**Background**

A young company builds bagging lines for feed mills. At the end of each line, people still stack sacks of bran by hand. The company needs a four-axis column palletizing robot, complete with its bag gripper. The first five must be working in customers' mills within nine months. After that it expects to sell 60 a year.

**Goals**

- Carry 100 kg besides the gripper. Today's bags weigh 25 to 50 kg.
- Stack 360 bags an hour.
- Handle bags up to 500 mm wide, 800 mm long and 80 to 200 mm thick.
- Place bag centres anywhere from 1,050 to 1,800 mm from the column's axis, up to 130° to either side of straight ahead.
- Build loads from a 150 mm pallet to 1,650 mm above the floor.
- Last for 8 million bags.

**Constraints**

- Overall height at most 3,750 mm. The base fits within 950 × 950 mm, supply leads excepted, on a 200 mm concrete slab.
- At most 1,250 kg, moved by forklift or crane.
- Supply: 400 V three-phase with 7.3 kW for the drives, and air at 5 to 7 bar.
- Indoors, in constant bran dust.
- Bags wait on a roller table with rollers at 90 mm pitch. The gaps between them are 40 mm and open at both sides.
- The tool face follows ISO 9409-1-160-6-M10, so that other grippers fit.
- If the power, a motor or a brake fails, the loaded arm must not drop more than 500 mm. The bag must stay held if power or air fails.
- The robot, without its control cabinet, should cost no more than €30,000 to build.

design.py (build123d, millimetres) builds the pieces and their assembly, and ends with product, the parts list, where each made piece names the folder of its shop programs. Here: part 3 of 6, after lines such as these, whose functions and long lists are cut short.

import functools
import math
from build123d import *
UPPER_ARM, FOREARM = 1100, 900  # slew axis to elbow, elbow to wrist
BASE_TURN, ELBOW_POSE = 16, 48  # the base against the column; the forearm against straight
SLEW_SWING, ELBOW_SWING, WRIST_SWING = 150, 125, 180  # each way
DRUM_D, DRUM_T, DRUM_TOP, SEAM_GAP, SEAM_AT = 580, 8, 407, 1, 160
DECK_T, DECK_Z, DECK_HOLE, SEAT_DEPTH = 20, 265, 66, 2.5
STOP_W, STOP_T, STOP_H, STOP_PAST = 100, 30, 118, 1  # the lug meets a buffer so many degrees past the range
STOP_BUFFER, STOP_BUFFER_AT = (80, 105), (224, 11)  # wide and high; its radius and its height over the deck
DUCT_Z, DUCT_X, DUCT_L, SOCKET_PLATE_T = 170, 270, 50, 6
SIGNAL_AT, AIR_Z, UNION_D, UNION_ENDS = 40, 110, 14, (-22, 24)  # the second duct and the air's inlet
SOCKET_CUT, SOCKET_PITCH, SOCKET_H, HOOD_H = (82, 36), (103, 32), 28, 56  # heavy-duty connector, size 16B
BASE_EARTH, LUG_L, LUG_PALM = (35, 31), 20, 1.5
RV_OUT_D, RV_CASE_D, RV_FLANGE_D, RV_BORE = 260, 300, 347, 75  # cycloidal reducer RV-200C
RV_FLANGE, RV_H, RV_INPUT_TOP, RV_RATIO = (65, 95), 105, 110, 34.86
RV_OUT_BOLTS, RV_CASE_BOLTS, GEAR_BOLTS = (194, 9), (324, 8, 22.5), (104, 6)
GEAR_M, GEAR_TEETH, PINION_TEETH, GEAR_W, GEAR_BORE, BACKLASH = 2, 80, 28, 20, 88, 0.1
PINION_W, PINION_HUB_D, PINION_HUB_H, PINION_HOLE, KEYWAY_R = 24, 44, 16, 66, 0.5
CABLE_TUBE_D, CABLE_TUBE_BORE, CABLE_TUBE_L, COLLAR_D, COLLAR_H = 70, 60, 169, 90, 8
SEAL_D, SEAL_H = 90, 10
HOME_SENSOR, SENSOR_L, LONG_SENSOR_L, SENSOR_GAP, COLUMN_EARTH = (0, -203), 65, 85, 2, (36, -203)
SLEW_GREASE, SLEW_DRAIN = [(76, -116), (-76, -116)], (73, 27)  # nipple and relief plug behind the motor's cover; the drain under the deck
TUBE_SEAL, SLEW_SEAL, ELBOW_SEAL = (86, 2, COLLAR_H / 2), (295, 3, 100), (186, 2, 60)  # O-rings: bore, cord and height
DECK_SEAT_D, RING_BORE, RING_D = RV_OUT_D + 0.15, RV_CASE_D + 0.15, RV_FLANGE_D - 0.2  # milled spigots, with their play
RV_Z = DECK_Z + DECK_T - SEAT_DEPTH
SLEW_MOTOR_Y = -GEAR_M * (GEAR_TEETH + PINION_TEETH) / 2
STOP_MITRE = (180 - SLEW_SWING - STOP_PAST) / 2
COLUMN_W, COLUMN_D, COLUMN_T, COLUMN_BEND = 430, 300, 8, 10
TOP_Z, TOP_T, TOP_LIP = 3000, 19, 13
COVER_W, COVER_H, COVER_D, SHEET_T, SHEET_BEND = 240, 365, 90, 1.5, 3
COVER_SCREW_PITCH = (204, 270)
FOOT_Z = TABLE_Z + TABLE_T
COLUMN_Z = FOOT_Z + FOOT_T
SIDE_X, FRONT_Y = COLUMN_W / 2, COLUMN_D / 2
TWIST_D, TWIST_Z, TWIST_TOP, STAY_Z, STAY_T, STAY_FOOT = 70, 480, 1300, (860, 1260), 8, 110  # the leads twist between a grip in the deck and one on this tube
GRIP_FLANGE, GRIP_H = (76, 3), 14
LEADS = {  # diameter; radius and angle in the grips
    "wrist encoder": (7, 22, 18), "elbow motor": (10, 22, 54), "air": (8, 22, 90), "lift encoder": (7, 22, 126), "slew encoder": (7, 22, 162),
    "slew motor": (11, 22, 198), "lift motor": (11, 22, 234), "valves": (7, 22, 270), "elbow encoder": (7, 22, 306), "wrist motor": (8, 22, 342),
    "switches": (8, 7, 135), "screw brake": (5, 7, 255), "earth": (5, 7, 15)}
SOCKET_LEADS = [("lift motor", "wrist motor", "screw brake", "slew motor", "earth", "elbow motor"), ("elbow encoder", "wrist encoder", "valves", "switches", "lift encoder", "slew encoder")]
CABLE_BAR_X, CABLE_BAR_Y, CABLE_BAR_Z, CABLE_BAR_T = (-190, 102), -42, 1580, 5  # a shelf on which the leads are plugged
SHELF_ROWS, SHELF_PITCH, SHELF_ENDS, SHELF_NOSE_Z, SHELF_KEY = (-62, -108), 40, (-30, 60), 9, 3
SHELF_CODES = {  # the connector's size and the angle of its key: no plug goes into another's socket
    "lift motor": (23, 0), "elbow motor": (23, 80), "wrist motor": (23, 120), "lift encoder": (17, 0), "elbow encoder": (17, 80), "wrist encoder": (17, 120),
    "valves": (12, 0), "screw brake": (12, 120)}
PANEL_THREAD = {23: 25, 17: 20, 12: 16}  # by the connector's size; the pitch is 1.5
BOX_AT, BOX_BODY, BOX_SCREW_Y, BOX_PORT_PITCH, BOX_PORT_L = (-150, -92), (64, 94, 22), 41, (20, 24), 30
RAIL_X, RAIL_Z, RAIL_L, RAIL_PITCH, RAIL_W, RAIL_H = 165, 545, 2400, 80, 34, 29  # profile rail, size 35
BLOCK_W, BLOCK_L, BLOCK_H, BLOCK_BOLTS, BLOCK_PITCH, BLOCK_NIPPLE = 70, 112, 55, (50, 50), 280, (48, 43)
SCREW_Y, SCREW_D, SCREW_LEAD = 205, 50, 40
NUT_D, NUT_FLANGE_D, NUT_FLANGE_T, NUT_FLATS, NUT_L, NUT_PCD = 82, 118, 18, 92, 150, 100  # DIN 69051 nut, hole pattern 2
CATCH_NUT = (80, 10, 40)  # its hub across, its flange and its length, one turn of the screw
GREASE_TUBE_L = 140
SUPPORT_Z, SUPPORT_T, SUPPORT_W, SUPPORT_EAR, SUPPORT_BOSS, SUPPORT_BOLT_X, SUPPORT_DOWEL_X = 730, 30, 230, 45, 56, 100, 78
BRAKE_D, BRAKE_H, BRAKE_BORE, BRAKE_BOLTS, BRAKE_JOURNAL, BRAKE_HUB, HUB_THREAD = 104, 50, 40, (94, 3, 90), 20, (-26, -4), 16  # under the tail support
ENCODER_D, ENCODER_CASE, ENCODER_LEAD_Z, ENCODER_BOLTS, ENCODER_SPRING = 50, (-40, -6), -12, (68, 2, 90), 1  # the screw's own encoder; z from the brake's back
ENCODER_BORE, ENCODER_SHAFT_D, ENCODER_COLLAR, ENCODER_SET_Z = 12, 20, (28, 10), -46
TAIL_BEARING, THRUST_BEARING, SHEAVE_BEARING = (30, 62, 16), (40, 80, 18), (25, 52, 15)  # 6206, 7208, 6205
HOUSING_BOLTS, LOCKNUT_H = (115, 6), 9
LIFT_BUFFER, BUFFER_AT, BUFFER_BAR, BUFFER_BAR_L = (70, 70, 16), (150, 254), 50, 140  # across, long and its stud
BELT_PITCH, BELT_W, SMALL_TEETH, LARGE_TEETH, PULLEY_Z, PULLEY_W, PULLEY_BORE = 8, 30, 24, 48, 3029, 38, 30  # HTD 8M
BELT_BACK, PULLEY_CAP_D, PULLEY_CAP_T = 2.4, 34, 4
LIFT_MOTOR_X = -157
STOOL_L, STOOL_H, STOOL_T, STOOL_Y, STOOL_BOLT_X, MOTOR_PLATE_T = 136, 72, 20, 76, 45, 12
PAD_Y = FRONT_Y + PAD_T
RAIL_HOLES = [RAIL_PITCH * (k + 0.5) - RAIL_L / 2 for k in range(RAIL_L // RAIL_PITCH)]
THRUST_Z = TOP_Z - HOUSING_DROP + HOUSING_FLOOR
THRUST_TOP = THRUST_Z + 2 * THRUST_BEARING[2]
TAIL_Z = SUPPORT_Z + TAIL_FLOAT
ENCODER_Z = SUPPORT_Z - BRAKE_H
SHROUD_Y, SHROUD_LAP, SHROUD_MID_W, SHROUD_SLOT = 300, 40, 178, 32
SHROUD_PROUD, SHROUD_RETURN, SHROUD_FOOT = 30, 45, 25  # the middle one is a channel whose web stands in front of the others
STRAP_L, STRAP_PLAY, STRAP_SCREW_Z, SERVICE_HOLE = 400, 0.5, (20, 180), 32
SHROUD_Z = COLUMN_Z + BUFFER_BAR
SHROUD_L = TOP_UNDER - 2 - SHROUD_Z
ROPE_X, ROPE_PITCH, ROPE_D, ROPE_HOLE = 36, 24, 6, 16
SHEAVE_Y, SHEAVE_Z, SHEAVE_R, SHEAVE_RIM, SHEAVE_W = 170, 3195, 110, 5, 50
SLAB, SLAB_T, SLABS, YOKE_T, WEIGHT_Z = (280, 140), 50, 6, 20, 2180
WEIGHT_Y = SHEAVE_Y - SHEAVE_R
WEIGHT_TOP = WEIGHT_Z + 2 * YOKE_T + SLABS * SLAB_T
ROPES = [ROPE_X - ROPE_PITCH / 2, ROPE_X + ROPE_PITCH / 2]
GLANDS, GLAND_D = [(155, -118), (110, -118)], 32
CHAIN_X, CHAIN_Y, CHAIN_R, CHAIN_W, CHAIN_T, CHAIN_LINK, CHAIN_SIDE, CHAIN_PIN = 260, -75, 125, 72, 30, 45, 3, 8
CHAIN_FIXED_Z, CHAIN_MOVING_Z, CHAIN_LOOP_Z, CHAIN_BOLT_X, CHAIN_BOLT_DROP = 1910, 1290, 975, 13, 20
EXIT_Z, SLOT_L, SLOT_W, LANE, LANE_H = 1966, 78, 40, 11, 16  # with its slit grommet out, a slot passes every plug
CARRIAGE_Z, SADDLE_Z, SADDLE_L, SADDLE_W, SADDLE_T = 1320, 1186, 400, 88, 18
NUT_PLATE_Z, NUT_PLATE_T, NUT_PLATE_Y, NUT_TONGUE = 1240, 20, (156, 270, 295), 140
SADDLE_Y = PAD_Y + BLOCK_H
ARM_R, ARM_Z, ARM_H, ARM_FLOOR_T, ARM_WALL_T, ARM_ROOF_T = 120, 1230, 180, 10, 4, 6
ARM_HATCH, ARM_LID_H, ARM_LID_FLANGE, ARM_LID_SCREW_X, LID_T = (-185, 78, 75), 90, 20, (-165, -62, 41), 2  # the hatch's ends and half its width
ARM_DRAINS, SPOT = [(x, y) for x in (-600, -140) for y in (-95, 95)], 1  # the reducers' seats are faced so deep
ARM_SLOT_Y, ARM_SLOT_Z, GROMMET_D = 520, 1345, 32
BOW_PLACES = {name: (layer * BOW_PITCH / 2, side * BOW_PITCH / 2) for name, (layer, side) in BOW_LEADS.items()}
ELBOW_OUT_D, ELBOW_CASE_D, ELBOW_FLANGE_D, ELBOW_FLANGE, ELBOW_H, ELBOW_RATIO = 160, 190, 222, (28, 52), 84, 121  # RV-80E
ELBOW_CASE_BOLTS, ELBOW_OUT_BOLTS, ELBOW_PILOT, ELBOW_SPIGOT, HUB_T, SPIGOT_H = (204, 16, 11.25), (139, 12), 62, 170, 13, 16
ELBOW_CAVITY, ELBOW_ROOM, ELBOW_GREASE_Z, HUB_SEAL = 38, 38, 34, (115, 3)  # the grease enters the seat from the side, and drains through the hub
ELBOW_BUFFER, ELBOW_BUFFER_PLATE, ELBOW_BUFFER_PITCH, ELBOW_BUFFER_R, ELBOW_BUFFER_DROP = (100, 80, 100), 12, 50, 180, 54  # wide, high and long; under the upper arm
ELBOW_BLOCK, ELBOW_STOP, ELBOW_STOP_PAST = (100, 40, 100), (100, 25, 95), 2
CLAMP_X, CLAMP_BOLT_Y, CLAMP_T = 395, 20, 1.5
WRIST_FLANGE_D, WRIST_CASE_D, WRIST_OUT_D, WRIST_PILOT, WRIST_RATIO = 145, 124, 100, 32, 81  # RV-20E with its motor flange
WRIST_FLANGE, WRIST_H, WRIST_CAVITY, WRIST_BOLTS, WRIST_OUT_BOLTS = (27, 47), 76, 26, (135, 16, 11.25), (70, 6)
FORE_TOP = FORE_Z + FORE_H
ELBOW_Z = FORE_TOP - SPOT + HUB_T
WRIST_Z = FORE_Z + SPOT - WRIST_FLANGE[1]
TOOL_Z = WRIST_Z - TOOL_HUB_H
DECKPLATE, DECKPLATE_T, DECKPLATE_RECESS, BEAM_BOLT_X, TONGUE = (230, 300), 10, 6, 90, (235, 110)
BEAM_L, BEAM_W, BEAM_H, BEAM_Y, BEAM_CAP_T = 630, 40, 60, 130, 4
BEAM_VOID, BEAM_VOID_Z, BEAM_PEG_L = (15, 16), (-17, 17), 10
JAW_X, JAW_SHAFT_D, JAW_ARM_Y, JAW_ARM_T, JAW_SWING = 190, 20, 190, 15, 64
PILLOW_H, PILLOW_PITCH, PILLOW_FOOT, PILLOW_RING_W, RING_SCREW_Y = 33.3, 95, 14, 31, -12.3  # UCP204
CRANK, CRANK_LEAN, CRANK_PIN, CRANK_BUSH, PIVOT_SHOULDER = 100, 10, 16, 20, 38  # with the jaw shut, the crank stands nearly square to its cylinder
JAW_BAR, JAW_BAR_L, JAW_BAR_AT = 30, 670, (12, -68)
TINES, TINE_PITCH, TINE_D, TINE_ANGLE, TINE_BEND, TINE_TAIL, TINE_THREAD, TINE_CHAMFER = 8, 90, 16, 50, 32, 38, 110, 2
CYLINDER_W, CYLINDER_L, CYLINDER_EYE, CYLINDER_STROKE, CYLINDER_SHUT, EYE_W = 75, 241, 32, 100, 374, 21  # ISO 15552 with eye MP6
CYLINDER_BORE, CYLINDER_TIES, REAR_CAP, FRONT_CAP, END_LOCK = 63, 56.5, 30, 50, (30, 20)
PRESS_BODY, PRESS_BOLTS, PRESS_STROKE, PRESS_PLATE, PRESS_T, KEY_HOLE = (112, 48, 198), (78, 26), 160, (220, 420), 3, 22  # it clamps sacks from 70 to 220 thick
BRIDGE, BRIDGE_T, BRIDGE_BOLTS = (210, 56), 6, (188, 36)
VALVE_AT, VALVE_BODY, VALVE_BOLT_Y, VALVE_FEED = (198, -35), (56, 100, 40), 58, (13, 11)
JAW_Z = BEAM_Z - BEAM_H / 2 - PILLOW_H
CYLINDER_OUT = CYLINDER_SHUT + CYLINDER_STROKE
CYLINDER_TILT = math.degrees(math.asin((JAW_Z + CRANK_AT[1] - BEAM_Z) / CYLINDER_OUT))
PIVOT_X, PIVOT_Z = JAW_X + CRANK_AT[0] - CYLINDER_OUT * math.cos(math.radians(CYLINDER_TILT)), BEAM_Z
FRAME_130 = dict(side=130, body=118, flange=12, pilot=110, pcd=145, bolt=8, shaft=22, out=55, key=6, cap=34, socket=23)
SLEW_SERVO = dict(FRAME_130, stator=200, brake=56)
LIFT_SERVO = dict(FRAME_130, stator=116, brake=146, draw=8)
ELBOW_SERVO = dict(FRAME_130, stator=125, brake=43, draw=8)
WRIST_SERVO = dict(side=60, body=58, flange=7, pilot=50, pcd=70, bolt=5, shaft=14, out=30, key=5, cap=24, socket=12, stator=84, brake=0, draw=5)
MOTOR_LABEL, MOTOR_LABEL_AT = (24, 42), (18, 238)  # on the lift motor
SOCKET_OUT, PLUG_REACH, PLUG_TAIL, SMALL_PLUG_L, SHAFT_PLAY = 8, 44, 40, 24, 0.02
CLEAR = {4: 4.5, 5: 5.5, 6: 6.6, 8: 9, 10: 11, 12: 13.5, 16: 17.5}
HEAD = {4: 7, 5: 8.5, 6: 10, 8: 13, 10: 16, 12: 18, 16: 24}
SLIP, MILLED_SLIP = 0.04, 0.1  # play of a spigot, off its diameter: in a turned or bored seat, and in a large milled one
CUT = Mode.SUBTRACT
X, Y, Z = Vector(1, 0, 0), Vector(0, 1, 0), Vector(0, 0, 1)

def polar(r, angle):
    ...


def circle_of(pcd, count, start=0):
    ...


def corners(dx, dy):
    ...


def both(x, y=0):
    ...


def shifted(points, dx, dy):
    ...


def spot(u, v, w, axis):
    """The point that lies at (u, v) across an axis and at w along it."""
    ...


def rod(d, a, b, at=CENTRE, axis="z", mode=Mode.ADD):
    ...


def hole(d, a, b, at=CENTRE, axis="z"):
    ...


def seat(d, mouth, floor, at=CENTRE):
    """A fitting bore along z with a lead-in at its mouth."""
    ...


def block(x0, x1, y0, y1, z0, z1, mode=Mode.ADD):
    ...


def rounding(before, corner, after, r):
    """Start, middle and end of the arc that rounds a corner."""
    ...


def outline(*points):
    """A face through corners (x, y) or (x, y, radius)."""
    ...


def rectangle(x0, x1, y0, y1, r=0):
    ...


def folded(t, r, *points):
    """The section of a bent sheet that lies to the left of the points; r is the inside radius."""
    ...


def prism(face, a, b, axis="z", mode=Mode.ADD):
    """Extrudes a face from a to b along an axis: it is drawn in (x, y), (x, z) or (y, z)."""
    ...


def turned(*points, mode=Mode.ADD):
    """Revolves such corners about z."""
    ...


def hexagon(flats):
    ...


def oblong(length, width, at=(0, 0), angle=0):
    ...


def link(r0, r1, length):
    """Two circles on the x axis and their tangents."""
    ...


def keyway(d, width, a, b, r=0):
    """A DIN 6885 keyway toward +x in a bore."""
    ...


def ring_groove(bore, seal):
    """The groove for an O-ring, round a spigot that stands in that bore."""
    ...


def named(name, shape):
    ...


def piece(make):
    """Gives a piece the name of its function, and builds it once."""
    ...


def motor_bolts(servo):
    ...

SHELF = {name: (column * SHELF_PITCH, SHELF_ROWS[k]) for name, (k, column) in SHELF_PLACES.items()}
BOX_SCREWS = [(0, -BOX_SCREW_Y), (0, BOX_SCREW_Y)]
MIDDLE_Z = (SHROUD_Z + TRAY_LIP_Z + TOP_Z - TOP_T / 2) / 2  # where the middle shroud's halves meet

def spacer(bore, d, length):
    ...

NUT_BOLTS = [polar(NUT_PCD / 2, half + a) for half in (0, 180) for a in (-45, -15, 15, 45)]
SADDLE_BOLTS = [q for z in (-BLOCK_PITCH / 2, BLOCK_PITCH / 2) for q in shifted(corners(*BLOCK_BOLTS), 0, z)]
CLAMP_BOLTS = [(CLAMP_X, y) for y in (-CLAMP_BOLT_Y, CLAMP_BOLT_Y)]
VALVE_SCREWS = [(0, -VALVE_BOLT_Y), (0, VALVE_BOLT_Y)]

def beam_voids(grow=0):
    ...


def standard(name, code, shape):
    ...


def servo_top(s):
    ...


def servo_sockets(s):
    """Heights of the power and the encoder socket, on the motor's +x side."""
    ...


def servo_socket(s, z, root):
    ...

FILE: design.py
def servo_encoder(name, s):
    """Pick-up and board of the absolute encoder."""
    z, d = servo_top(s), s["body"] * 0.6
    with BuildPart() as p:
        turned((8.4, z), (d - 8, z), (d - 8, z + 10), (d, z + 10), (d, z + 11.6), (8.4, z + 11.6))
        block(-6, 6, 5, 10, z + 11.6, z + 13)
    return named(name, p.part)


def servo_cap(name, s):
    z, d = servo_top(s), s["body"] * 0.8
    with BuildPart() as p:
        turned((d - 5, z), (d, z), (d, z + s["cap"], 3), (0, z + s["cap"]), (0, z + s["cap"] - 3), (d - 5, z + s["cap"] - 3, 1))
        servo_socket(s, servo_sockets(s)[1], d / 2 - 2.5)
    return named(name, p.part)


@piece
def make_motor_label():
    with BuildPart() as p:
        with BuildSketch():
            RectangleRounded(*MOTOR_LABEL, 2)
        extrude(amount=0.5)
    return p.part


def angled_plug(name):
    """It screws onto a socket along z, and its lead leaves along +x."""
    d = FRAME_130["socket"]
    with BuildPart() as p:
        turned((d, 0), (d + 9, 0, 1), (d + 9, 18, 1), (d + 4, 18), (d + 4, PLUG_REACH + 13, 4), (0, PLUG_REACH + 13), (0, SOCKET_OUT + 2), (d, SOCKET_OUT + 2))
        rod(d - 1, 0, PLUG_TAIL, [(0, PLUG_REACH)], "x")
    return named(name, p.part)


def straight_plug(name):
    with BuildPart() as p:
        turned((12, 0), (16, 0, 0.5), (16, 13), (13, SMALL_PLUG_L), (0, SMALL_PLUG_L), (0, SOCKET_OUT + 2), (12, SOCKET_OUT + 2))
    return named(name, p.part)


def main_bearing(d, size, heights, mode):
    """A reducer's main bearing as square rings: they stand on the inner part, of diameter d, and run in grooves of the case"""
    half = size / 2 + 0.05 * (mode == CUT)
    for z in heights:
        turned((d - 1, z - half), (d + 2 * half, z - half), (d + 2 * half, z + half), (d - 1, z + half), mode=mode)


SLEW_BEARINGS, ELBOW_BEARINGS, WRIST_BEARINGS = (RV_OUT_D, 14, (25, 85)), (ELBOW_OUT_D, 10, (16, 64)), (WRIST_OUT_D, 7, (12, 40))


@piece
def make_slew_reducer_carrier():
    d = RV_OUT_D - SLIP
    with BuildPart() as p:
        turned((COLLAR_D, 0), (d, 0, 1), (d, 100), (124, 100), (124, 85), (140, 85), (140, 70), (124, 70), (124, 60), (RV_BORE, 60), (RV_BORE, COLLAR_H + 0.1), (COLLAR_D, COLLAR_H + 0.1))
        main_bearing(*SLEW_BEARINGS, Mode.ADD)
        hole(16, 0, 34, circle_of(*RV_OUT_BOLTS))
        hole(8, 0, 100, [SLEW_DRAIN])
    return p.part


@piece
def make_slew_reducer_case():
    d, (z0, z1) = RV_CASE_D - SLIP, RV_FLANGE
    with BuildPart() as p:
        turned((RV_OUT_D + 0.1, 8), (d, 8, 1), (d, z0), (RV_FLANGE_D, z0, 1), (RV_FLANGE_D, z1, 1), (d, z1), (d, RV_H, 1), (RV_OUT_D + 0.1, RV_H))
        main_bearing(*SLEW_BEARINGS, CUT)
        ring_groove(RING_BORE, SLEW_SEAL)
        hole(CLEAR[12], z0, z1, circle_of(*RV_CASE_BOLTS))
    return p.part


@piece
def make_slew_reducer_input():
    d, top = GEAR_BORE - SLIP, RV_INPUT_TOP + GEAR_W - 2
    with BuildPart() as p:
        turned((RV_BORE, 60.1), (123.9, 60.1), (123.9, 70.05), (139.9, 70.05), (139.9, 84.95), (123.9, 84.95), (123.9, RV_INPUT_TOP), (d, RV_INPUT_TOP), (d, top, 1), (RV_BORE, top))
        hole(6, RV_INPUT_TOP - 14, RV_INPUT_TOP, circle_of(*GEAR_BOLTS))
    return p.part


@piece
def make_elbow_reducer_case():
    d, (z0, z1) = ELBOW_CASE_D - SLIP, ELBOW_FLANGE
    with BuildPart() as p:
        turned((ELBOW_OUT_D + 0.1, 4), (d, 4, 1), (d, z0), (ELBOW_FLANGE_D, z0, 1), (ELBOW_FLANGE_D, z1, 1), (d, z1), (d, ELBOW_H, 1), (ELBOW_OUT_D + 0.1, ELBOW_H))
        main_bearing(*ELBOW_BEARINGS, CUT)
        ring_groove(ELBOW_CASE_D, ELBOW_SEAL)
        hole(CLEAR[8], z0, z1, circle_of(*ELBOW_CASE_BOLTS))
    return p.part


@piece
def make_elbow_reducer_output():
    with BuildPart() as p:
        turned((ELBOW_PILOT, 0), (ELBOW_OUT_D, 0, 1), (ELBOW_OUT_D, ELBOW_H - 8), (ELBOW_CAVITY, ELBOW_H - 8), (ELBOW_CAVITY, 5), (ELBOW_PILOT, 5))
        main_bearing(*ELBOW_BEARINGS, Mode.ADD)
        hole(10, 0, 23, circle_of(*ELBOW_OUT_BOLTS))
    return p.part


ELBOW_MOTOR_Z, WRIST_MOTOR_Z = ARM_Z + SPOT + SPIGOT_H, WRIST_Z + WRIST_H
ELBOW_DRAW_Z, WRIST_DRAW_Z = ELBOW_MOTOR_Z - ELBOW_SERVO["out"] - 10, WRIST_MOTOR_Z - WRIST_SERVO["out"] - 3  # the draw screws' heads


def input_gear(s, d, tip, head, face):
    """A reducer's input gear, drawn onto its motor's keyed shaft; its teeth are left off"""
    bore, clear = HEAD[s["draw"]] + 1, CLEAR[s["draw"]]
    with BuildPart() as p:
        turned((bore, tip), (d, tip), (d, face - 6), (s["shaft"], face - 6, 0.5), (s["shaft"], face - s["out"]), (clear, face - s["out"]), (clear, head), (bore, head))
        keyway(s["shaft"], s["key"], face - s["out"], face)
    return p.part


@piece
def make_elbow_input_gear():
    return input_gear(ELBOW_SERVO, ELBOW_CAVITY - 0.2, 20, ELBOW_DRAW_Z - ELBOW_Z, ELBOW_MOTOR_Z - ELBOW_Z)


@piece
def make_wrist_reducer_case():
    (z0, z1), spigot, neck, bore = WRIST_FLANGE, WRIST_CASE_D - MILLED_SLIP, 58, WRIST_OUT_D + 0.1
    with BuildPart() as p:
        turned((bore, 4), (WRIST_CASE_D, 4, 1), (WRIST_CASE_D, z0), (WRIST_FLANGE_D, z0, 0.5), (WRIST_FLANGE_D, z1, 0.5), (spigot, z1), (spigot, neck, 1), (90, neck), (90, WRIST_H, 1),
               (WRIST_SERVO["pilot"], WRIST_H, 0.5), (WRIST_SERVO["pilot"], 50.1), (bore, 50.1))
        main_bearing(*WRIST_BEARINGS, CUT)
        hole(CLEAR[6], z0, z1, circle_of(*WRIST_BOLTS))
        hole(5, WRIST_H - 12, WRIST_H, motor_bolts(WRIST_SERVO))
    return p.part


@piece
def make_wrist_reducer_output():
    with BuildPart() as p:
        turned((WRIST_PILOT, 0), (WRIST_OUT_D, 0, 0.5), (WRIST_OUT_D, 50), (WRIST_CAVITY, 50), (WRIST_CAVITY, 20), (0, 20), (0, 5), (WRIST_PILOT, 5))
        main_bearing(*WRIST_BEARINGS, Mode.ADD)
        hole(10, 0, 19, circle_of(*WRIST_OUT_BOLTS))
    return p.part


@piece
def make_wrist_input_gear():
    return input_gear(WRIST_SERVO, WRIST_CAVITY - 0.2, 22, WRIST_DRAW_Z - WRIST_Z, WRIST_H)


def rail_section(play):
    w, h = RAIL_W / 2 + play, RAIL_H + play
    side = [(w, 0), (w, 9), (w - 4, 13), (w - 4, 17), (w, 21), (w, h - 2), (w - 2, h)]
    return outline(*side, *[(-u, v) for u, v in side[::-1]])


@piece
def make_lift_rail():
    with BuildPart() as p:
        prism(rail_section(0), -RAIL_L / 2, RAIL_L / 2, "x")
        hole(CLEAR[8], 0, RAIL_H, [(x, 0) for x in RAIL_HOLES])
        hole(14, RAIL_H - 12, RAIL_H, [(x, 0) for x in RAIL_HOLES])
    return p.part


@piece
def make_rail_block():
    with BuildPart() as p:
        block(-40, 40, -BLOCK_W / 2, BLOCK_W / 2, 7.5, BLOCK_H)
        block(-BLOCK_L / 2, BLOCK_L / 2, 1 - BLOCK_W / 2, BLOCK_W / 2 - 1, 7.5, BLOCK_H - 2)
        prism(rail_section(0.04), -BLOCK_L / 2, BLOCK_L / 2, "x", CUT)
        hole(8, BLOCK_H - 15, BLOCK_H, corners(*BLOCK_BOLTS))
        hole(6, BLOCK_W / 2 - 8, BLOCK_W / 2, [BLOCK_NIPPLE], "y")
    return p.part


@piece
def make_ball_screw():
    """Its ends come machined; z is measured from the floor."""
    tail, thrust, top = TAIL_BEARING[0], THRUST_BEARING[0], PULLEY_Z + PULLEY_W
    shoulder, thread, (hub, neck) = TAIL_Z + TAIL_BEARING[2], THRUST_TOP + LOCKNUT_H + 2, [SUPPORT_Z + z for z in BRAKE_HUB]
    stub, journal, end = ENCODER_BORE - SHAFT_PLAY, BRAKE_JOURNAL - SHAFT_PLAY, ENCODER_Z + ENCODER_SET_Z - ENCODER_COLLAR[1] / 2 - 2
    with BuildPart() as p:
        turned((0, end), (stub, end, 1), (stub, ENCODER_Z), (HUB_THREAD, ENCODER_Z, 1), (HUB_THREAD, hub + 0.5), (journal, hub + 0.5, 1), (journal, neck), (tail, neck, 1),
               (tail, TAIL_Z - 1.6), (28.6, TAIL_Z - 1.6), (28.6, TAIL_Z), (tail, TAIL_Z), (tail, shoulder), (38, shoulder), (38, shoulder + 10),
               (SCREW_D, shoulder + 10, 2), (SCREW_D, THRUST_Z, 1), (thrust, THRUST_Z), (thrust, thread, 1), (36, thread), (36, PULLEY_Z), (PULLEY_BORE, PULLEY_Z), (PULLEY_BORE, top, 1), (0, top))
        block(0, PULLEY_BORE / 2 + 3, -3.99, 3.99, PULLEY_Z + 3, top - 3)
        block(0, BRAKE_JOURNAL / 2 + 2.4, -2.99, 2.99, hub + 3, neck - 2)
    return p.part


@piece
def make_screw_brake():
    """Magnet, springs and plates; it closes the tail bearing's seat, and its lead leaves along -x."""
    low, high = BRAKE_HUB
    with BuildPart() as p:
        turned((BRAKE_BORE, -BRAKE_H), (BRAKE_D, -BRAKE_H, 1), (BRAKE_D, 0, 0.5), (BRAKE_BORE + 14, 0), (BRAKE_BORE + 14, high - 3.9), (80, high - 3.9), (80, high - 11.1), (BRAKE_BORE, high - 11.1))
        rod(10, -BRAKE_D / 2 - 6, 4 - BRAKE_D / 2, [(0, -BRAKE_H / 2)], "x")
        hole(CLEAR[5], -BRAKE_H, 0, circle_of(*BRAKE_BOLTS))
        hole(4, -BRAKE_H, 10 - BRAKE_H, circle_of(*ENCODER_BOLTS))
    return p.part


@piece
def make_screw_brake_hub():
    """The friction disc slides on the hub's spline as the screw grows; here they are one"""
    (low, high), d = BRAKE_HUB, BRAKE_BORE - 0.2
    with BuildPart() as p:
        turned((BRAKE_JOURNAL, low), (d, low), (d, high - 11), (78, high - 11), (78, high - 4), (d, high - 4), (d, high), (BRAKE_JOURNAL, high, 0.5))
        keyway(BRAKE_JOURNAL, 6, low, high)
    return p.part


@piece
def make_screw_encoder():
    """It rides on the screw's tail, and a spring plate on the brake's back keeps it from turning; its lead leaves along -x."""
    low, high = ENCODER_CASE
    with BuildPart() as p:
        turned((0, low), (ENCODER_D, low, 1), (ENCODER_D, high, 1), (30, high), (30, 0), (0, 0))
        prism(oblong(ENCODER_BOLTS[0] + 12, 14, angle=ENCODER_BOLTS[2]), -ENCODER_SPRING, 0)
        rod(8, -ENCODER_D / 2 - 6, 0, [(0, ENCODER_LEAD_Z)], "x")
        hole(ENCODER_SHAFT_D + 0.1, low, 0)
        hole(CLEAR[4], -ENCODER_SPRING, 0, circle_of(*ENCODER_BOLTS))
    return p.part


@piece
def make_screw_encoder_shaft():
    d, h = ENCODER_COLLAR
    with BuildPart() as p:
        rod(ENCODER_SHAFT_D, ENCODER_SET_Z, ENCODER_CASE[1])
        rod(d, ENCODER_SET_Z - h / 2, ENCODER_SET_Z + h / 2)
        seat(ENCODER_BORE, ENCODER_CASE[1], ENCODER_SET_Z - h / 2)
        hole(4, 0, d / 2, [(0, ENCODER_SET_Z)], "y")
    return p.part


@piece
def make_ball_nut():
    with BuildPart() as p:
        with BuildSketch():
            Circle(NUT_FLANGE_D / 2)
            Rectangle(NUT_FLANGE_D, NUT_FLATS, mode=Mode.INTERSECT)
        extrude(amount=-NUT_FLANGE_T)
        turned((0, 0), (NUT_D - SLIP, 0), (NUT_D - SLIP, NUT_L - NUT_FLANGE_T, 1), (0, NUT_L - NUT_FLANGE_T))
        hole(SCREW_D + 0.1, -NUT_FLANGE_T, NUT_L)
        hole(CLEAR[10], -NUT_FLANGE_T, 0, NUT_BOLTS)
        hole(6, NUT_FLANGE_D / 2 - 8, NUT_FLANGE_D / 2, [(0, -NUT_FLANGE_T / 2)], "x")
    return p.part


@piece
def make_catch_nut():
    """It lies under the ball nut's flange, and bears on the screw only if the balls are lost. Its thread is left off"""
    d, t, length = CATCH_NUT
    with BuildPart() as p:
        with BuildSketch():
            Circle(NUT_FLANGE_D / 2)
            Rectangle(NUT_FLANGE_D, NUT_FLATS, mode=Mode.INTERSECT)
        extrude(amount=-t)
        rod(d, -length, -t)
        hole(SCREW_D + 1, -length, 0)
        hole(CLEAR[10], -t, 0, NUT_BOLTS)
    return p.part


@piece
def make_grease_tube():
    with BuildPart() as p:
        prism(hexagon(10), 0, GREASE_TUBE_L)
        rod(6, -6, 0)
        hole(3, -6, GREASE_TUBE_L)
        hole(6, GREASE_TUBE_L - 8, GREASE_TUBE_L)
    return p.part

@piece
def make_locknut():
    with BuildPart() as p:
        turned((THRUST_BEARING[0], 0), (58, 0, 3.5), (58, LOCKNUT_H, 0.5), (THRUST_BEARING[0], LOCKNUT_H))
        with PolarLocations(29, 4):
            Box(5, 6, 2 * LOCKNUT_H, mode=CUT)
    return p.part


@piece
def make_tail_circlip():
    with BuildPart() as p:
        turned((28.6, 0), (36, 0), (36, 1.5), (28.6, 1.5))
        block(0, 20, -2, 2, 0, 1.5, CUT)
    return p.part


def pulley_d(teeth):
    return teeth * BELT_PITCH / math.pi - 1.37


def pulley(teeth, bore, key, flanged):
    d = pulley_d(teeth)
    with BuildPart() as p:
        with BuildSketch():
            Circle(d / 2)
            with PolarLocations(d / 2 - 0.8, teeth):
                Circle(2.6, mode=CUT)
        extrude(amount=PULLEY_W)
        for z in (0, PULLEY_W - 2) if flanged else ():
            rod(d + 8, z, z + 2)
        seat(bore, 0, PULLEY_W)
        keyway(bore, key, 0, PULLEY_W)
        hole(6, 0, -d, [(0, PULLEY_W / 2)], "x")
    return p.part


@piece
def make_motor_pulley():
    return pulley(SMALL_TEETH, LIFT_SERVO["shaft"], LIFT_SERVO["key"], True)


@piece
def make_screw_pulley():
    return pulley(LARGE_TEETH, PULLEY_BORE, 8, False)


@piece
def make_lift_belt():
    """The belt's back; its teeth are left off"""
    large, small = pulley_d(LARGE_TEETH) / 2, pulley_d(SMALL_TEETH) / 2
    with BuildPart() as p:
        prism(link(small + BELT_BACK, large + BELT_BACK, -LIFT_MOTOR_X), 0, BELT_W)
        prism(link(small, large, -LIFT_MOTOR_X), 0, BELT_W, mode=CUT)
    return p.part


@piece
def make_lift_buffer():
    d, h, stud = LIFT_BUFFER
    with BuildPart() as p:
        turned((0, -stud), (12, -stud, 1), (12, 0), (d, 0), (d, h, 0.15 * d), (0, h))
    return p.part


@piece
def make_elbow_buffer():
    """A cellular block on its tapped base plate."""
    w, h, length = ELBOW_BUFFER
    with BuildPart() as p:
        prism(rectangle(-w / 2, w / 2, -h / 2, h / 2, 5), 0, ELBOW_BUFFER_PLATE + length)
        hole(10, 0, ELBOW_BUFFER_PLATE, both(ELBOW_BUFFER_PITCH / 2))
    return p.part


@piece
def make_shaft_seal():
    with BuildPart() as p:
        turned((CABLE_TUBE_D + 4, 0), (SEAL_D, 0, 0.5), (SEAL_D, SEAL_H), (CABLE_TUBE_D + 3, SEAL_H), (CABLE_TUBE_D - 0.4, 4), (CABLE_TUBE_D - 0.4, 3))
    return p.part


def proximity_switch(name, reach, length=SENSOR_L):
    """Its nut bears on z = 0; the sensing face stands at z = reach."""
    with BuildPart() as p:
        turned((0, reach - length), (12, reach - length, 0.5), (12, reach, 0.5), (0, reach))
        prism(hexagon(17), 0, 4)
    return named(name, p.part)


@piece
def make_rope_terminal():
    with BuildPart() as p:
        turned((0, -36), (12, -36, 1), (12, 18), (14, 19), (14, 60), (10, 66), (0, 66))
    return p.part


@piece
def make_grease_nipple():
    with BuildPart() as p:
        turned((0, -5.5), (6, -5.5, 0.5), (6, 3), (4.5, 5), (6.5, 7.5), (4, 10), (0, 10))
        prism(hexagon(7), 0, 3)
    return p.part


@piece
def make_earth_lug():
    """Its lead leaves along +x."""
    with BuildPart() as p:
        prism(link(6, 3.5, 10), 0, LUG_PALM)
        rod(7, 8, LUG_L, [(0, 3.6)], "x")
        hole(6.4, 0, LUG_PALM)
    return p.part


@piece
def make_cable_clamp():
    w, h, t, tip = 10, 21, CLAMP_T, CLAMP_BOLT_Y + 7
    with BuildPart() as p:
        prism(folded(t, t, (-tip, 0), (-w, 0), (-w, h), (w, h), (w, 0), (tip, 0)), -7, 7, "x")
        hole(CLEAR[5], 0, t, shifted(CLAMP_BOLTS, -CLAMP_X, 0))
    return p.part


@piece
def make_crank_bush():
    return spacer(CRANK_PIN + 0.02, CRANK_BUSH + 0.04, JAW_ARM_T)


@piece
def make_anchor():
    """What stands above the floor; its shank and wedge in the slab are left off"""
    with BuildPart() as p:
        turned((0, 0), (16, 0), (16, 42, 0.6), (0, 42))
    return p.part


@piece
def make_cover_pillar():
    with BuildPart() as p:
        prism(hexagon(10), 0, COVER_D)
        rod(6, -COLUMN_T, 0)
        hole(6, COVER_D - 14, COVER_D)
    return p.part


@piece
def make_cable_gland():
    """Its insert is split, so that a lead goes through with its plug on."""
    with BuildPart() as p:
        turned((0, -12), (GLAND_D, -12, 0.5), (GLAND_D, 0), (33, 0), (33, 26, 5), (0, 26))
        prism(hexagon(36), 0, 5)
        prism(hexagon(36), 10, 20)
        hole(12.4, -12, 26)
    return p.part


@piece
def make_lead_grip():
    d, t = GRIP_FLANGE
    with BuildPart() as p:
        turned((0, -GRIP_H), (DECK_HOLE + 0.4, -GRIP_H, 1), (DECK_HOLE + 0.4, 0), (d, 0), (d, t, 1), (0, t))
        for size, r, a in LEADS.values():
            hole(size, -GRIP_H, t, [polar(r, a)])
    return p.part


@piece
def make_deck_grip():
    """The same holes, over a flange that faces down."""
    return mirror(make_lead_grip(), Plane.XY)


def shelf_socket(name):
    """It is screwed into the shelf from below, with its lead on."""
    (d, code), low, top = SHELF_CODES[name], SHELF_ENDS[0], SHELF_NOSE_Z + SOCKET_OUT
    thread = PANEL_THREAD[d]
    with BuildPart() as p:
        turned((0, low), (thread - 5, low, 2), (thread - 5, 0), (thread, 0), (thread, SHELF_NOSE_Z, 0.5), (d, SHELF_NOSE_Z), (d, top), (0, top))
        prism(hexagon(thread + 2), -4, 0)
        prism(Rot(0, 0, code) * rectangle(0, d / 2 - 1.5, -SHELF_KEY / 2, SHELF_KEY / 2), SHELF_NOSE_Z, top, mode=CUT)
    return named(f"{name.capitalize()} shelf socket", p.part)


def shelf_plug(name):
    """Its key enters the socket before the coupling nut takes hold."""
    (d, code), length, key = SHELF_CODES[name], SHELF_ENDS[1] - SHELF_NOSE_Z, SHELF_KEY / 2 - 0.1
    with BuildPart() as p:
        turned((d, 0, 1), (d + 4, 0, 0.5), (d + 4, 20, 1), (d, 20), (d, length, 2), (0, length), (0, SOCKET_OUT + 2), (d, SOCKET_OUT + 2))
        prism(Rot(0, 0, code) * rectangle(0.1, d / 2 - 1.6, -key, key), 0.5, SOCKET_OUT + 2)
    return named(f"{name.capitalize()} shelf plug", p.part)


@piece
def make_air_union():
    low, high = UNION_ENDS
    with BuildPart() as p:
        turned((8, low), (UNION_D, low, 0.5), (UNION_D, high, 1), (8, high))
        prism(hexagon(17), 0, 6)
        hole(8, 0, 6)
    return p.part


BOX_PORTS = [(column * BOX_PORT_PITCH[0], line * BOX_PORT_PITCH[1]) for column in (-1, 0, 1) for line in (-1, 0, 1)]


@piece
def make_switch_box():
    """It hangs under z = 0, with the leads' moulded plugs on its ports; the last is the trunk's."""
    w, d, h = BOX_BODY
    with BuildPart() as p:
        prism(rectangle(-w / 2, w / 2, -d / 2, d / 2, 4), -h, 0)
        rod(14, -h - BOX_PORT_L, -h, BOX_PORTS)
        hole(CLEAR[4], -h, 0, BOX_SCREWS)
    return p.part


@piece
def make_service_plug():
    with BuildPart() as p:
        turned((0, -2), (SERVICE_HOLE + 3, -2, 1), (SERVICE_HOLE + 3, 0), (SERVICE_HOLE, 0), (SERVICE_HOLE, SHEET_T), (SERVICE_HOLE + 6, SHEET_T), (SERVICE_HOLE + 6, SHEET_T + 2, 1), (0, SHEET_T + 2))
    return p.part


def grommet(name, length, width, wall, clear=None):
    """It sits in an opening of that length and width, in a wall from z = 0 up. The slit by which it goes round the leads is left off"""
    with BuildPart() as p:
        for grow, z0, z1 in ((3, -2, 0), (0, 0, wall), (6, wall, wall + 2)):
            prism(oblong(length + grow, width + grow), z0, z1)
        prism(oblong(length - 8, clear or width - 8), -2, wall + 2, mode=CUT)
    return named(name, p.part)


@piece
def make_elbow_grommet():
    """It grips the four leads, so that only their bow flexes. Its slits are left off"""
    d, t = GROMMET_D, LID_T
    with BuildPart() as p:
        turned((0, -2), (d + 3, -2), (d + 3, 0), (d + 0.4, 0), (d + 0.4, t), (d + 6, t), (d + 6, t + 2), (0, t + 2))
        for name, place in BOW_PLACES.items():
            hole(LEADS[name][0], -2, t + 2, [place])
    return p.part


@piece
def make_chain_end_link():
    """The drag chain's fixed and its moving end. It hangs down from z = 0 and is screwed on by its +y side; the leads are laid in from -y, and tied to the comb at its top."""
    w, t, inner, pin = CHAIN_W / 2, CHAIN_T / 2, CHAIN_W / 2 - CHAIN_SIDE, [(0, CHAIN_T / 2 - CHAIN_LINK)]
    with BuildPart() as p:
        prism(outline((-t, 0), (-t, -CHAIN_LINK, t), (t, -CHAIN_LINK, t), (t, 0)), -w, w, "x")
        block(-inner, inner, -t, LANE_H / 2, -CHAIN_LINK, 0, CUT)
        block(-inner, inner, -t, t, -CHAIN_LINK, -2 * t, CUT)
        hole(CHAIN_PIN, -w, w, pin, "x")
        for k in range(-2, 3):
            block(k * LANE - 0.4, k * LANE + 0.4, -LANE_H / 2, LANE_H / 2, -6, 0)
        hole(5, LANE_H / 2, t, both(CHAIN_BOLT_X, -CHAIN_BOLT_DROP), "y")
    return p.part


@piece
def make_base_socket():
    with BuildPart() as p:
        prism(rectangle(-56.5, 56.5, -21.5, 21.5, 4), 0, 4)
        prism(rectangle(-46.5, 46.5, -21.5, 21.5, 4), 4, SOCKET_H)
        prism(rectangle(-40, 40, -17, 17, 3), -16, 0)
        prism(rectangle(-41, 41, -17, 17, 2), SOCKET_H - 12, SOCKET_H, mode=CUT)
        prism(rectangle(-43, 43, -19, 19, 2), SOCKET_H - 8, SOCKET_H - 5, mode=CUT)
        hole(CLEAR[4], 0, 4, corners(*SOCKET_PITCH))
    return p.part


@piece
def make_base_plug():
    with BuildPart() as p:
        prism(outline((-46.5, 0), (46.5, 0), (46.5, HOOD_H - 14, 14), (-46.5, HOOD_H - 14, 14)), -21.5, 21.5, "y")
        prism(rectangle(-40.9, 40.9, -16.9, 16.9, 2), -11, 0)
        block(-41.5, 41.5, -6, 6, -7, -5)
        rod(40, HOOD_H - 14, HOOD_H)
    return p.part


@piece
def make_beam_cap():
    with BuildPart() as p:
        prism(rectangle(-BEAM_W / 2, BEAM_W / 2, -BEAM_H / 2, BEAM_H / 2, 2), 0, BEAM_CAP_T)
        chamfer(p.edges().group_by(Axis.Z)[-1], 1)
        for peg in beam_voids(0.04):
            prism(peg, -BEAM_PEG_L, 0)
    return p.part


@piece
def make_pillow_block():
    """The shaft runs along y, and the foot faces up."""
    with BuildPart() as p:
        block(-63.5, 63.5, -19, 19, PILLOW_H - PILLOW_FOOT, PILLOW_H)
        prism(outline((-31, PILLOW_H), (-31, -31, 31), (31, -31, 31), (31, PILLOW_H)), -9, 9, "y")
        hole(33.1, -9, 9, axis="y")
        hole(40.1, -4.05, 4.05, axis="y")
        hole(CLEAR[10], 0, PILLOW_H, both(PILLOW_PITCH / 2))
    return p.part


@piece
def make_pillow_ring():
    with BuildPart() as p:
        rod(33, -PILLOW_RING_W / 2, PILLOW_RING_W / 2, axis="y")
        rod(40, -4, 4, axis="y")
        hole(JAW_SHAFT_D + 0.02, -PILLOW_RING_W / 2, PILLOW_RING_W / 2, axis="y")
        hole(5, 0, 20, [(RING_SCREW_Y, 0)], "x")
    return p.part


CYLINDER_PORTS, PORT_Z = [CYLINDER_EYE + 15, CYLINDER_EYE + CYLINDER_L - 15], 51
REED_X, REED_Z = CYLINDER_EYE + CYLINDER_L - FRONT_CAP - 45, 38


@piece
def make_jaw_cylinder():
    """The origin is in the rear eye, and the rod leaves along +x. A sprung bolt in the front cap drops into the rod once it has run out,
    and only the air that opens the jaw lifts it; the bolt is left off"""
    w, back, front = CYLINDER_W / 2, CYLINDER_EYE, CYLINDER_EYE + CYLINDER_L
    with BuildPart() as p:
        prism(outline((back, -21), (back, 21), (-21, 21, 21), (-21, -21, 21)), -EYE_W / 2, EYE_W / 2, "y")
        for a, b in ((back, back + REAR_CAP), (front - FRONT_CAP, front)):
            prism(rectangle(-w, w, -w, w, 6), a, b, "x")
        rod(CYLINDER_BORE + 7, back, front, axis="x")
        rod(14, back, front, corners(CYLINDER_TIES, CYLINDER_TIES), "x")
        rod(45, front, front + 28, axis="x")
        rod(12, w, PORT_Z + 6, [(x, 0) for x in CYLINDER_PORTS])
        rod(10, -12, 12, [(x, PORT_Z) for x in CYLINDER_PORTS], "y")  # the hoses on -y, the pilot's on +y
        rod(20, w, PORT_Z + 12, [(CYLINDER_PORTS[0], 0)])  # the closing port's non-return valve, with its hand vent
        rod(8, PORT_Z + 12, PORT_Z + 18, [(CYLINDER_PORTS[0], 0)])
        rod(END_LOCK[0], w, w + END_LOCK[1], [(front - FRONT_CAP / 2, 0)], "y")
        block(REED_X, REED_X + 30, -4, 4, REED_Z - 5, REED_Z + 3)
        hole(CYLINDER_BORE, back + REAR_CAP, front - FRONT_CAP, axis="x")
        hole(20.1, front - FRONT_CAP, front + 28, axis="x")
        hole(CRANK_PIN, -w, w, axis="y")
    return p.part


@piece
def make_jaw_piston():
    """Piston, rod and clevis, drawn run out."""
    pin, end = CYLINDER_OUT, CYLINDER_EYE + CYLINDER_L - FRONT_CAP
    with BuildPart() as p:
        rod(CYLINDER_BORE - 0.1, CYLINDER_EYE + REAR_CAP + CYLINDER_STROKE, end, axis="x")
        rod(20, end, pin - 64, axis="x")
        prism(outline((pin - 64, -16), (pin + 19, -16, 12), (pin + 19, 16, 12), (pin - 64, 16)), -16, 16, "y")
        block(pin - 36, pin + 19, -8, 8, -16, 16, CUT)
        hole(CRANK_PIN, -16, 16, [(pin, 0)], "y")
    return p.part


@piece
def make_clevis_pin():
    d = CRANK_PIN - 0.03
    with BuildPart() as p:
        turned((0, 3), (22, 3, 0.5), (22, 0), (d, 0), (d, -32.1), (12, -32.1), (12, -33.45), (d, -33.45), (d, -37, 1), (0, -37))
    return p.part


def e_clip(name):
    with BuildPart() as p:
        turned((12, 0), (23.4, 0), (23.4, 1.3), (12, 1.3))
        block(0, 12, -5.2, 5.2, 0, 1.3, CUT)
    return standard(name, "DIN6799 12", p.part)


@piece
def make_press_cylinder():
    w, d, h = PRESS_BODY
    with BuildPart() as p:
        prism(rectangle(-w / 2, w / 2, -d / 2, d / 2, 3), -h, 0)
        rod(11, -w / 2 - 8, w / 2 + 8, [(0, -h / 2)], "x")
        hole(16.1, -h, -2, both(36))
        hole(32, 10 - h, -8)
        hole(16.1, -h, 10 - h)
        hole(6, -13, 0, corners(*PRESS_BOLTS))
    return p.part


@piece
def make_press_slide():
    w, d, h = PRESS_BODY
    with BuildPart() as p:
        prism(rectangle(1 - w / 2, w / 2 - 1, 2 - d / 2, d / 2 - 2, 3), -h - 12, -h - 2)
        rod(16, -h - 2, -4, both(36))
        rod(16, -h - 2, -8)
        rod(31.9, 10 - h + PRESS_STROKE, -8)
        hole(6, -h - 12, -h - 2, corners(*PRESS_BOLTS))
    return p.part


@piece
def make_valve_island():
    """Its socket and its air inlet face +y, and its outlets +x."""
    (w, d, h), (x, z) = VALVE_BODY, VALVE_FEED
    with BuildPart() as p:
        prism(rectangle(-8, 8, -VALVE_BOLT_Y - 7, VALVE_BOLT_Y + 7, 3), 0, 4)
        prism(rectangle(-w / 2, w / 2, -d / 2, d / 2, 2), 0, h)
        block(-1, 1, -d / 2, d / 2, h - 12, h, CUT)
        rod(12, d / 2, d / 2 + SOCKET_OUT, [(x, z)], "y")
        rod(14, d / 2, d / 2 + SMALL_PLUG_L, [(-x, z)], "y")  # quick coupling
        hole(CLEAR[5], 0, 4, VALVE_SCREWS)
    return p.part


# Places

UPRIGHT, SIDEWAYS, FLIP = Plane.XZ.location, Plane.YZ.location, Rot(180, 0, 0)
WORLD, BASE = Pos(), Rot(0, 0, BASE_TURN)
UPPER = Pos(0, UPPER_ARM) * Rot(0, 0, 90)
FORE = UPPER * Rot(0, 0, ELBOW_POSE)
WRIST = FORE * Pos(FOREARM, 0)
GRIP = Pos(WRIST.position) * BASE
HALVES = [GRIP, GRIP * Rot(0, 0, 180)]  # the gripper's right half, and its left half turned about the wrist
JAWS = [half * Pos(JAW_X, 0, JAW_Z) for half in HALVES]
CYLINDERS = [half * Pos(PIVOT_X, JAW_ARM_Y, PIVOT_Z) * Rot(0, -CYLINDER_TILT, 0) for half in HALVES]
PILLOWS = [jaw * Rot(0, 0, turn) * Pos(0, BEAM_Y) for jaw in JAWS for turn in (0, 180)]
RINGS = [jaw * Rot(turn, 0, 0) * Pos(0, BEAM_Y) for jaw in JAWS for turn in (0, 180)]
SCREW = Pos(0, SCREW_Y)
ENCODER = SCREW * Pos(0, 0, ENCODER_Z)
REDUCER = Pos(0, 0, RV_Z)
GEAR = Rot(0, 0, 180 / GEAR_TEETH)
SLEW_MOTOR = Pos(0, SLEW_MOTOR_Y, FOOT_Z) * Rot(0, 0, -90)
LIFT_MOTOR = Pos(LIFT_MOTOR_X, SCREW_Y, TOP_Z + STOOL_H + MOTOR_PLATE_T)
ELBOW_MOTOR = UPPER * Pos(0, 0, ELBOW_MOTOR_Z) * Rot(0, 0, 180)
WRIST_MOTOR = WRIST * Pos(0, 0, WRIST_MOTOR_Z) * Rot(0, 0, 180)
SIGNAL = BASE * Rot(0, 0, SIGNAL_AT)
SOCKETS = [turn * Pos(DUCT_X + DUCT_L - 10 + SOCKET_PLATE_T, 0, DUCT_Z) * SIDEWAYS for turn in (BASE, SIGNAL)]  # power, signals
AIR_INLET, AIR_SHELF = SIGNAL * Pos(DRUM_D / 2, 0, AIR_Z) * SIDEWAYS, Pos(*SHELF["air"], CABLE_BAR_Z + CABLE_BAR_T)
EARTH_LUGS = [SOCKETS[0] * Pos(*BASE_EARTH), Pos(*COLUMN_EARTH, FOOT_Z), SOCKETS[1] * Pos(*BASE_EARTH)]
STOP = BASE * Rot(0, 0, -90) * Pos(0, 0, DECK_Z + DECK_T)
STOP_BUFFERS = [STOP * Rot(0, 0, side * STOP_MITRE) * Pos(STOP_BUFFER_AT[0], 0, STOP_BUFFER_AT[1]) for side in (-1, 1)]
ELBOW_STOP_OFF = ELBOW_BLOCK[1] / 2 + ELBOW_BUFFER[2] + ELBOW_BUFFER_PLATE + ELBOW_STOP[1] / 2
ELBOW_STOPS = [UPPER * Rot(0, 0, side * (ELBOW_SWING + ELBOW_STOP_PAST)) * Pos(ELBOW_BUFFER_R, side * ELBOW_STOP_OFF, ARM_Z) * Rot(0, 0, 180 * (side < 0)) for side in (-1, 1)]  # the buffer is on -y
MIDDLE = Pos(0, SHROUD_Y + SHROUD_PROUD, MIDDLE_Z)
SIDE_SHROUDS = [Pos(0, 0, SHROUD_Z + SHROUD_L / 2) * Rot(0, a, 0) for a in (0, 180)]
ON_SHELF, ON_SOCKET = [{name: Pos(*SHELF[name], CABLE_BAR_Z + z) for name in SHELF_CODES} for z in (0, SHELF_NOSE_Z)]
BOX, VALVES = Pos(*BOX_AT, CABLE_BAR_Z), GRIP * Pos(*VALVE_AT, TOOL_Z)
SHEAVE = Pos(ROPE_X, SHEAVE_Y, SHEAVE_Z) * SIDEWAYS
WEIGHT = Pos(ROPE_X, WEIGHT_Y)
YOKES = [WEIGHT * Pos(0, 0, WEIGHT_Z), WEIGHT * Pos(0, 0, WEIGHT_TOP) * FLIP]
PRESS = GRIP * Pos(0, 0, TOOL_Z - DECKPLATE_T - BRIDGE_T)
PRESS_Z = -PRESS_BODY[2] - 12 - PRESS_T
PINION_Z = RV_Z + RV_INPUT_TOP - (PINION_W - GEAR_W) / 2 - FOOT_Z
TINE_WAY = Vector(math.sin(math.radians(TINE_ANGLE)), 0, -math.cos(math.radians(TINE_ANGLE)))
BARS = [jaw * Plane((JAW_BAR_AT[0], 0, JAW_BAR_AT[1]), Y, TINE_WAY).location for jaw in JAWS]


def on_front(x, y, z):
    """Lies on the column's front, long way up, with its +y toward the nearer side."""
    return Plane((x, y, z), Z * math.copysign(1, x), Y).location


def row(shape, frame, points, w, way):
    """Copies that stand at w along an axis of the frame, their z pointing that way ("+z", "-x", ...)."""
    up = {"x": X, "y": Y, "z": Z}[way[1]] * int(way[0] + "1")
    return [frame * Plane(spot(u, v, w, way[1]), Y if way[1] == "x" else X, up).location * shape for u, v in points]


def rows(shape, frames, points, w, way):
    return [copy for frame in frames for copy in row(shape, frame, points, w, way)]


def plug_places(motor, s, turn=0):
    return [motor * Pos(s["body"] / 2 + 1, 0, z) * SIDEWAYS * Rot(0, 0, turn) for z in servo_sockets(s)]


SLEW_PLUGS, LIFT_PLUGS = plug_places(SLEW_MOTOR, SLEW_SERVO, 180), plug_places(LIFT_MOTOR, LIFT_SERVO, 180)
ELBOW_PLUGS, WRIST_PLUGS = [plug_places(ELBOW_MOTOR, ELBOW_SERVO, turn)[k] for k, turn in enumerate((180, 0))], plug_places(WRIST_MOTOR, WRIST_SERVO)
RAILS = [on_front(x, PAD_Y, RAIL_Z + RAIL_L / 2) for x in (-RAIL_X, RAIL_X)]
BLOCKS = [on_front(x, PAD_Y, SADDLE_Z + z) for x, z in corners(2 * RAIL_X, BLOCK_PITCH)]
SADDLES = [(side * RAIL_X + x, SADDLE_Z + z) for side in (-1, 1) for x, z in SADDLE_BOLTS]
NUT_PORT = [(SCREW_Y, NUT_PLATE_Z - NUT_FLANGE_T / 2)]
COVER_SCREWS = shifted(corners(*COVER_SCREW_PITCH), 0, COLUMN_Z + 1 + COVER_H / 2)
ROPE_FRONT = [(x, SHEAVE_Y + SHEAVE_R) for x in ROPES]
HOME_REACH, LIMIT_REACH = SENSOR_L - (FOOT_Z - DECK_Z - DECK_T - STOP_H - SENSOR_GAP), SADDLE_Y - SENSOR_GAP - FRONT_Y
ELBOW_REACH = ARM_Z - FORE_TOP - ELBOW_BLOCK[2] - SENSOR_GAP


# Cable ways


def at(frame, x=0, y=0, z=0):
    return (frame * Pos(x, y, z)).position


def way(frame, v):
    return at(frame, *v) - at(frame)


def lead(d, finish, *stations):
    """A cable through stations (body, point) or (body, corner, radius); corners bend at a little over three diameters."""
    p = [Vector(s[1]) for s in stations]
    through = [(stations[0][0], p[0], p[1] - p[0])]
    for s, a, b, c in zip(stations[1:], p, p[1:], p[2:]):
        if (b - a).get_angle(c - b) < 1:
            through.append((s[0], b, c - b))
            continue
        start, middle, end = rounding(a, b, c, s[2] if len(s) > 2 else 3.3 * d)
        through += [(s[0], start, b - a), (s[0], middle, end - start), (s[0], end, c - b)]
    through.append((stations[-1][0], p[-1], p[-1] - p[-2]))
    kept = [t for k, t in enumerate(through) if k == 0 or (t[1] - through[k - 1][1]).length > 1]
    return {"d": d, "finish": finish, "through": [[body, [round(v, 2) for v in q], [round(v, 4) for v in heading.normalized()]] for body, q, heading in kept]}


def on_column(*points):
    return [("column", q) for q in points]


def twisting(name):
    """From a socket of the base, or the air's inlet, through the deck's grip and a metre up the tubes to the upper grip."""
    x, y = polar(*LEADS[name][1:])
    start = [at(AIR_INLET, z=UNION_ENDS[0]), at(AIR_INLET, z=-120)]
    for socket, names, off in zip(SOCKETS, SOCKET_LEADS, (8, -8)):
        if name in names:
            start = [at(socket, (names.index(name) - 2.5) * 12, off, z) for z in (-16, -150)]
    return [*[("base", q) for q in start], ("base", (x, y, start[0].Z), 40), ("base", (x, y, DECK_Z + GRIP_H)), *on_column((x, y, TWIST_TOP - GRIP_H), (x, y, TWIST_TOP + 45))]


def to_shelf(name, finish):
    low = CABLE_BAR_Z + (CABLE_BAR_T + UNION_ENDS[0] if name == "air" else SHELF_ENDS[0])
    return lead(LEADS[name][0], finish, *twisting(name), *on_column((*SHELF[name], low - 45), (*SHELF[name], low)))


def from_shelf(name, finish, *stations):
    high = CABLE_BAR_Z + (CABLE_BAR_T + UNION_ENDS[1] if name == "air" else SHELF_ENDS[1])
    return lead(LEADS[name][0], finish, *on_column((*SHELF[name], high), (*SHELF[name], CABLE_BAR_Z + 110)), *stations)


def to_arm(lane, layer=0):
    """On up the column, out through its side, along the chain and into the upper arm; a thin lead lies so far inside the one whose lane it shares."""
    off, y, z, bend = LANE * (lane - 2.5), CHAIN_Y + layer, ARM_SLOT_Z + layer, CHAIN_R - layer
    chain, r, loop = CHAIN_X + off, CHAIN_X + off - SIDE_X + COLUMN_T / 2, CHAIN_LOOP_Z - bend
    riser, moving = chain - 2 * r, y + 2 * bend
    return [("column", (riser, y, EXIT_Z - 90)), ("column", (riser, y, EXIT_Z + off), r), ("column", (chain, y, EXIT_Z + off), r),
            ("column", (chain, y, CHAIN_FIXED_Z - 20)), ("column", (chain, y, loop), bend), ("column", (chain, moving, loop), bend),
            ("carriage", (chain, moving, z), 33 + layer), ("carriage", (chain, ARM_SLOT_Y + off, z), 60 + off), ("carriage", (off, ARM_SLOT_Y + off, z), 60 - off),
            ("carriage", (off, ARM_SLOT_Y + 140, z))]


def chain_links(x):
    """Half the width of the drag chain's links, which roll between its two ends with the leads inside"""
    loop, moving = CHAIN_LOOP_Z - CHAIN_R, CHAIN_Y + 2 * CHAIN_R
    return lead(CHAIN_T, "black plastic", ("column", (x, CHAIN_Y, CHAIN_FIXED_Z - CHAIN_LINK)), ("column", (x, CHAIN_Y, loop), CHAIN_R), ("column", (x, moving, loop), CHAIN_R),
                ("carriage", (x, moving, CHAIN_MOVING_Z - CHAIN_LINK)))


def to_plug(body, plug):
    return [(body, at(plug, z=SMALL_PLUG_L + 50)), (body, at(plug, z=SMALL_PLUG_L))]


def to_elbow_plug(plug, side):
    """Under the other leads, and up beside the motor."""
    tail, bend, low = at(plug, PLUG_TAIL, 0, PLUG_REACH), at(plug, PLUG_TAIL + (35 if side > 0 else 25), 0, PLUG_REACH), ARM_SLOT_Z - 45
    return [("carriage", q) for q in (at(UPPER, -350, side * LANE / 2, low), (bend.X, UPPER_ARM - 250, low), (bend.X, bend.Y, low), bend, tail)]
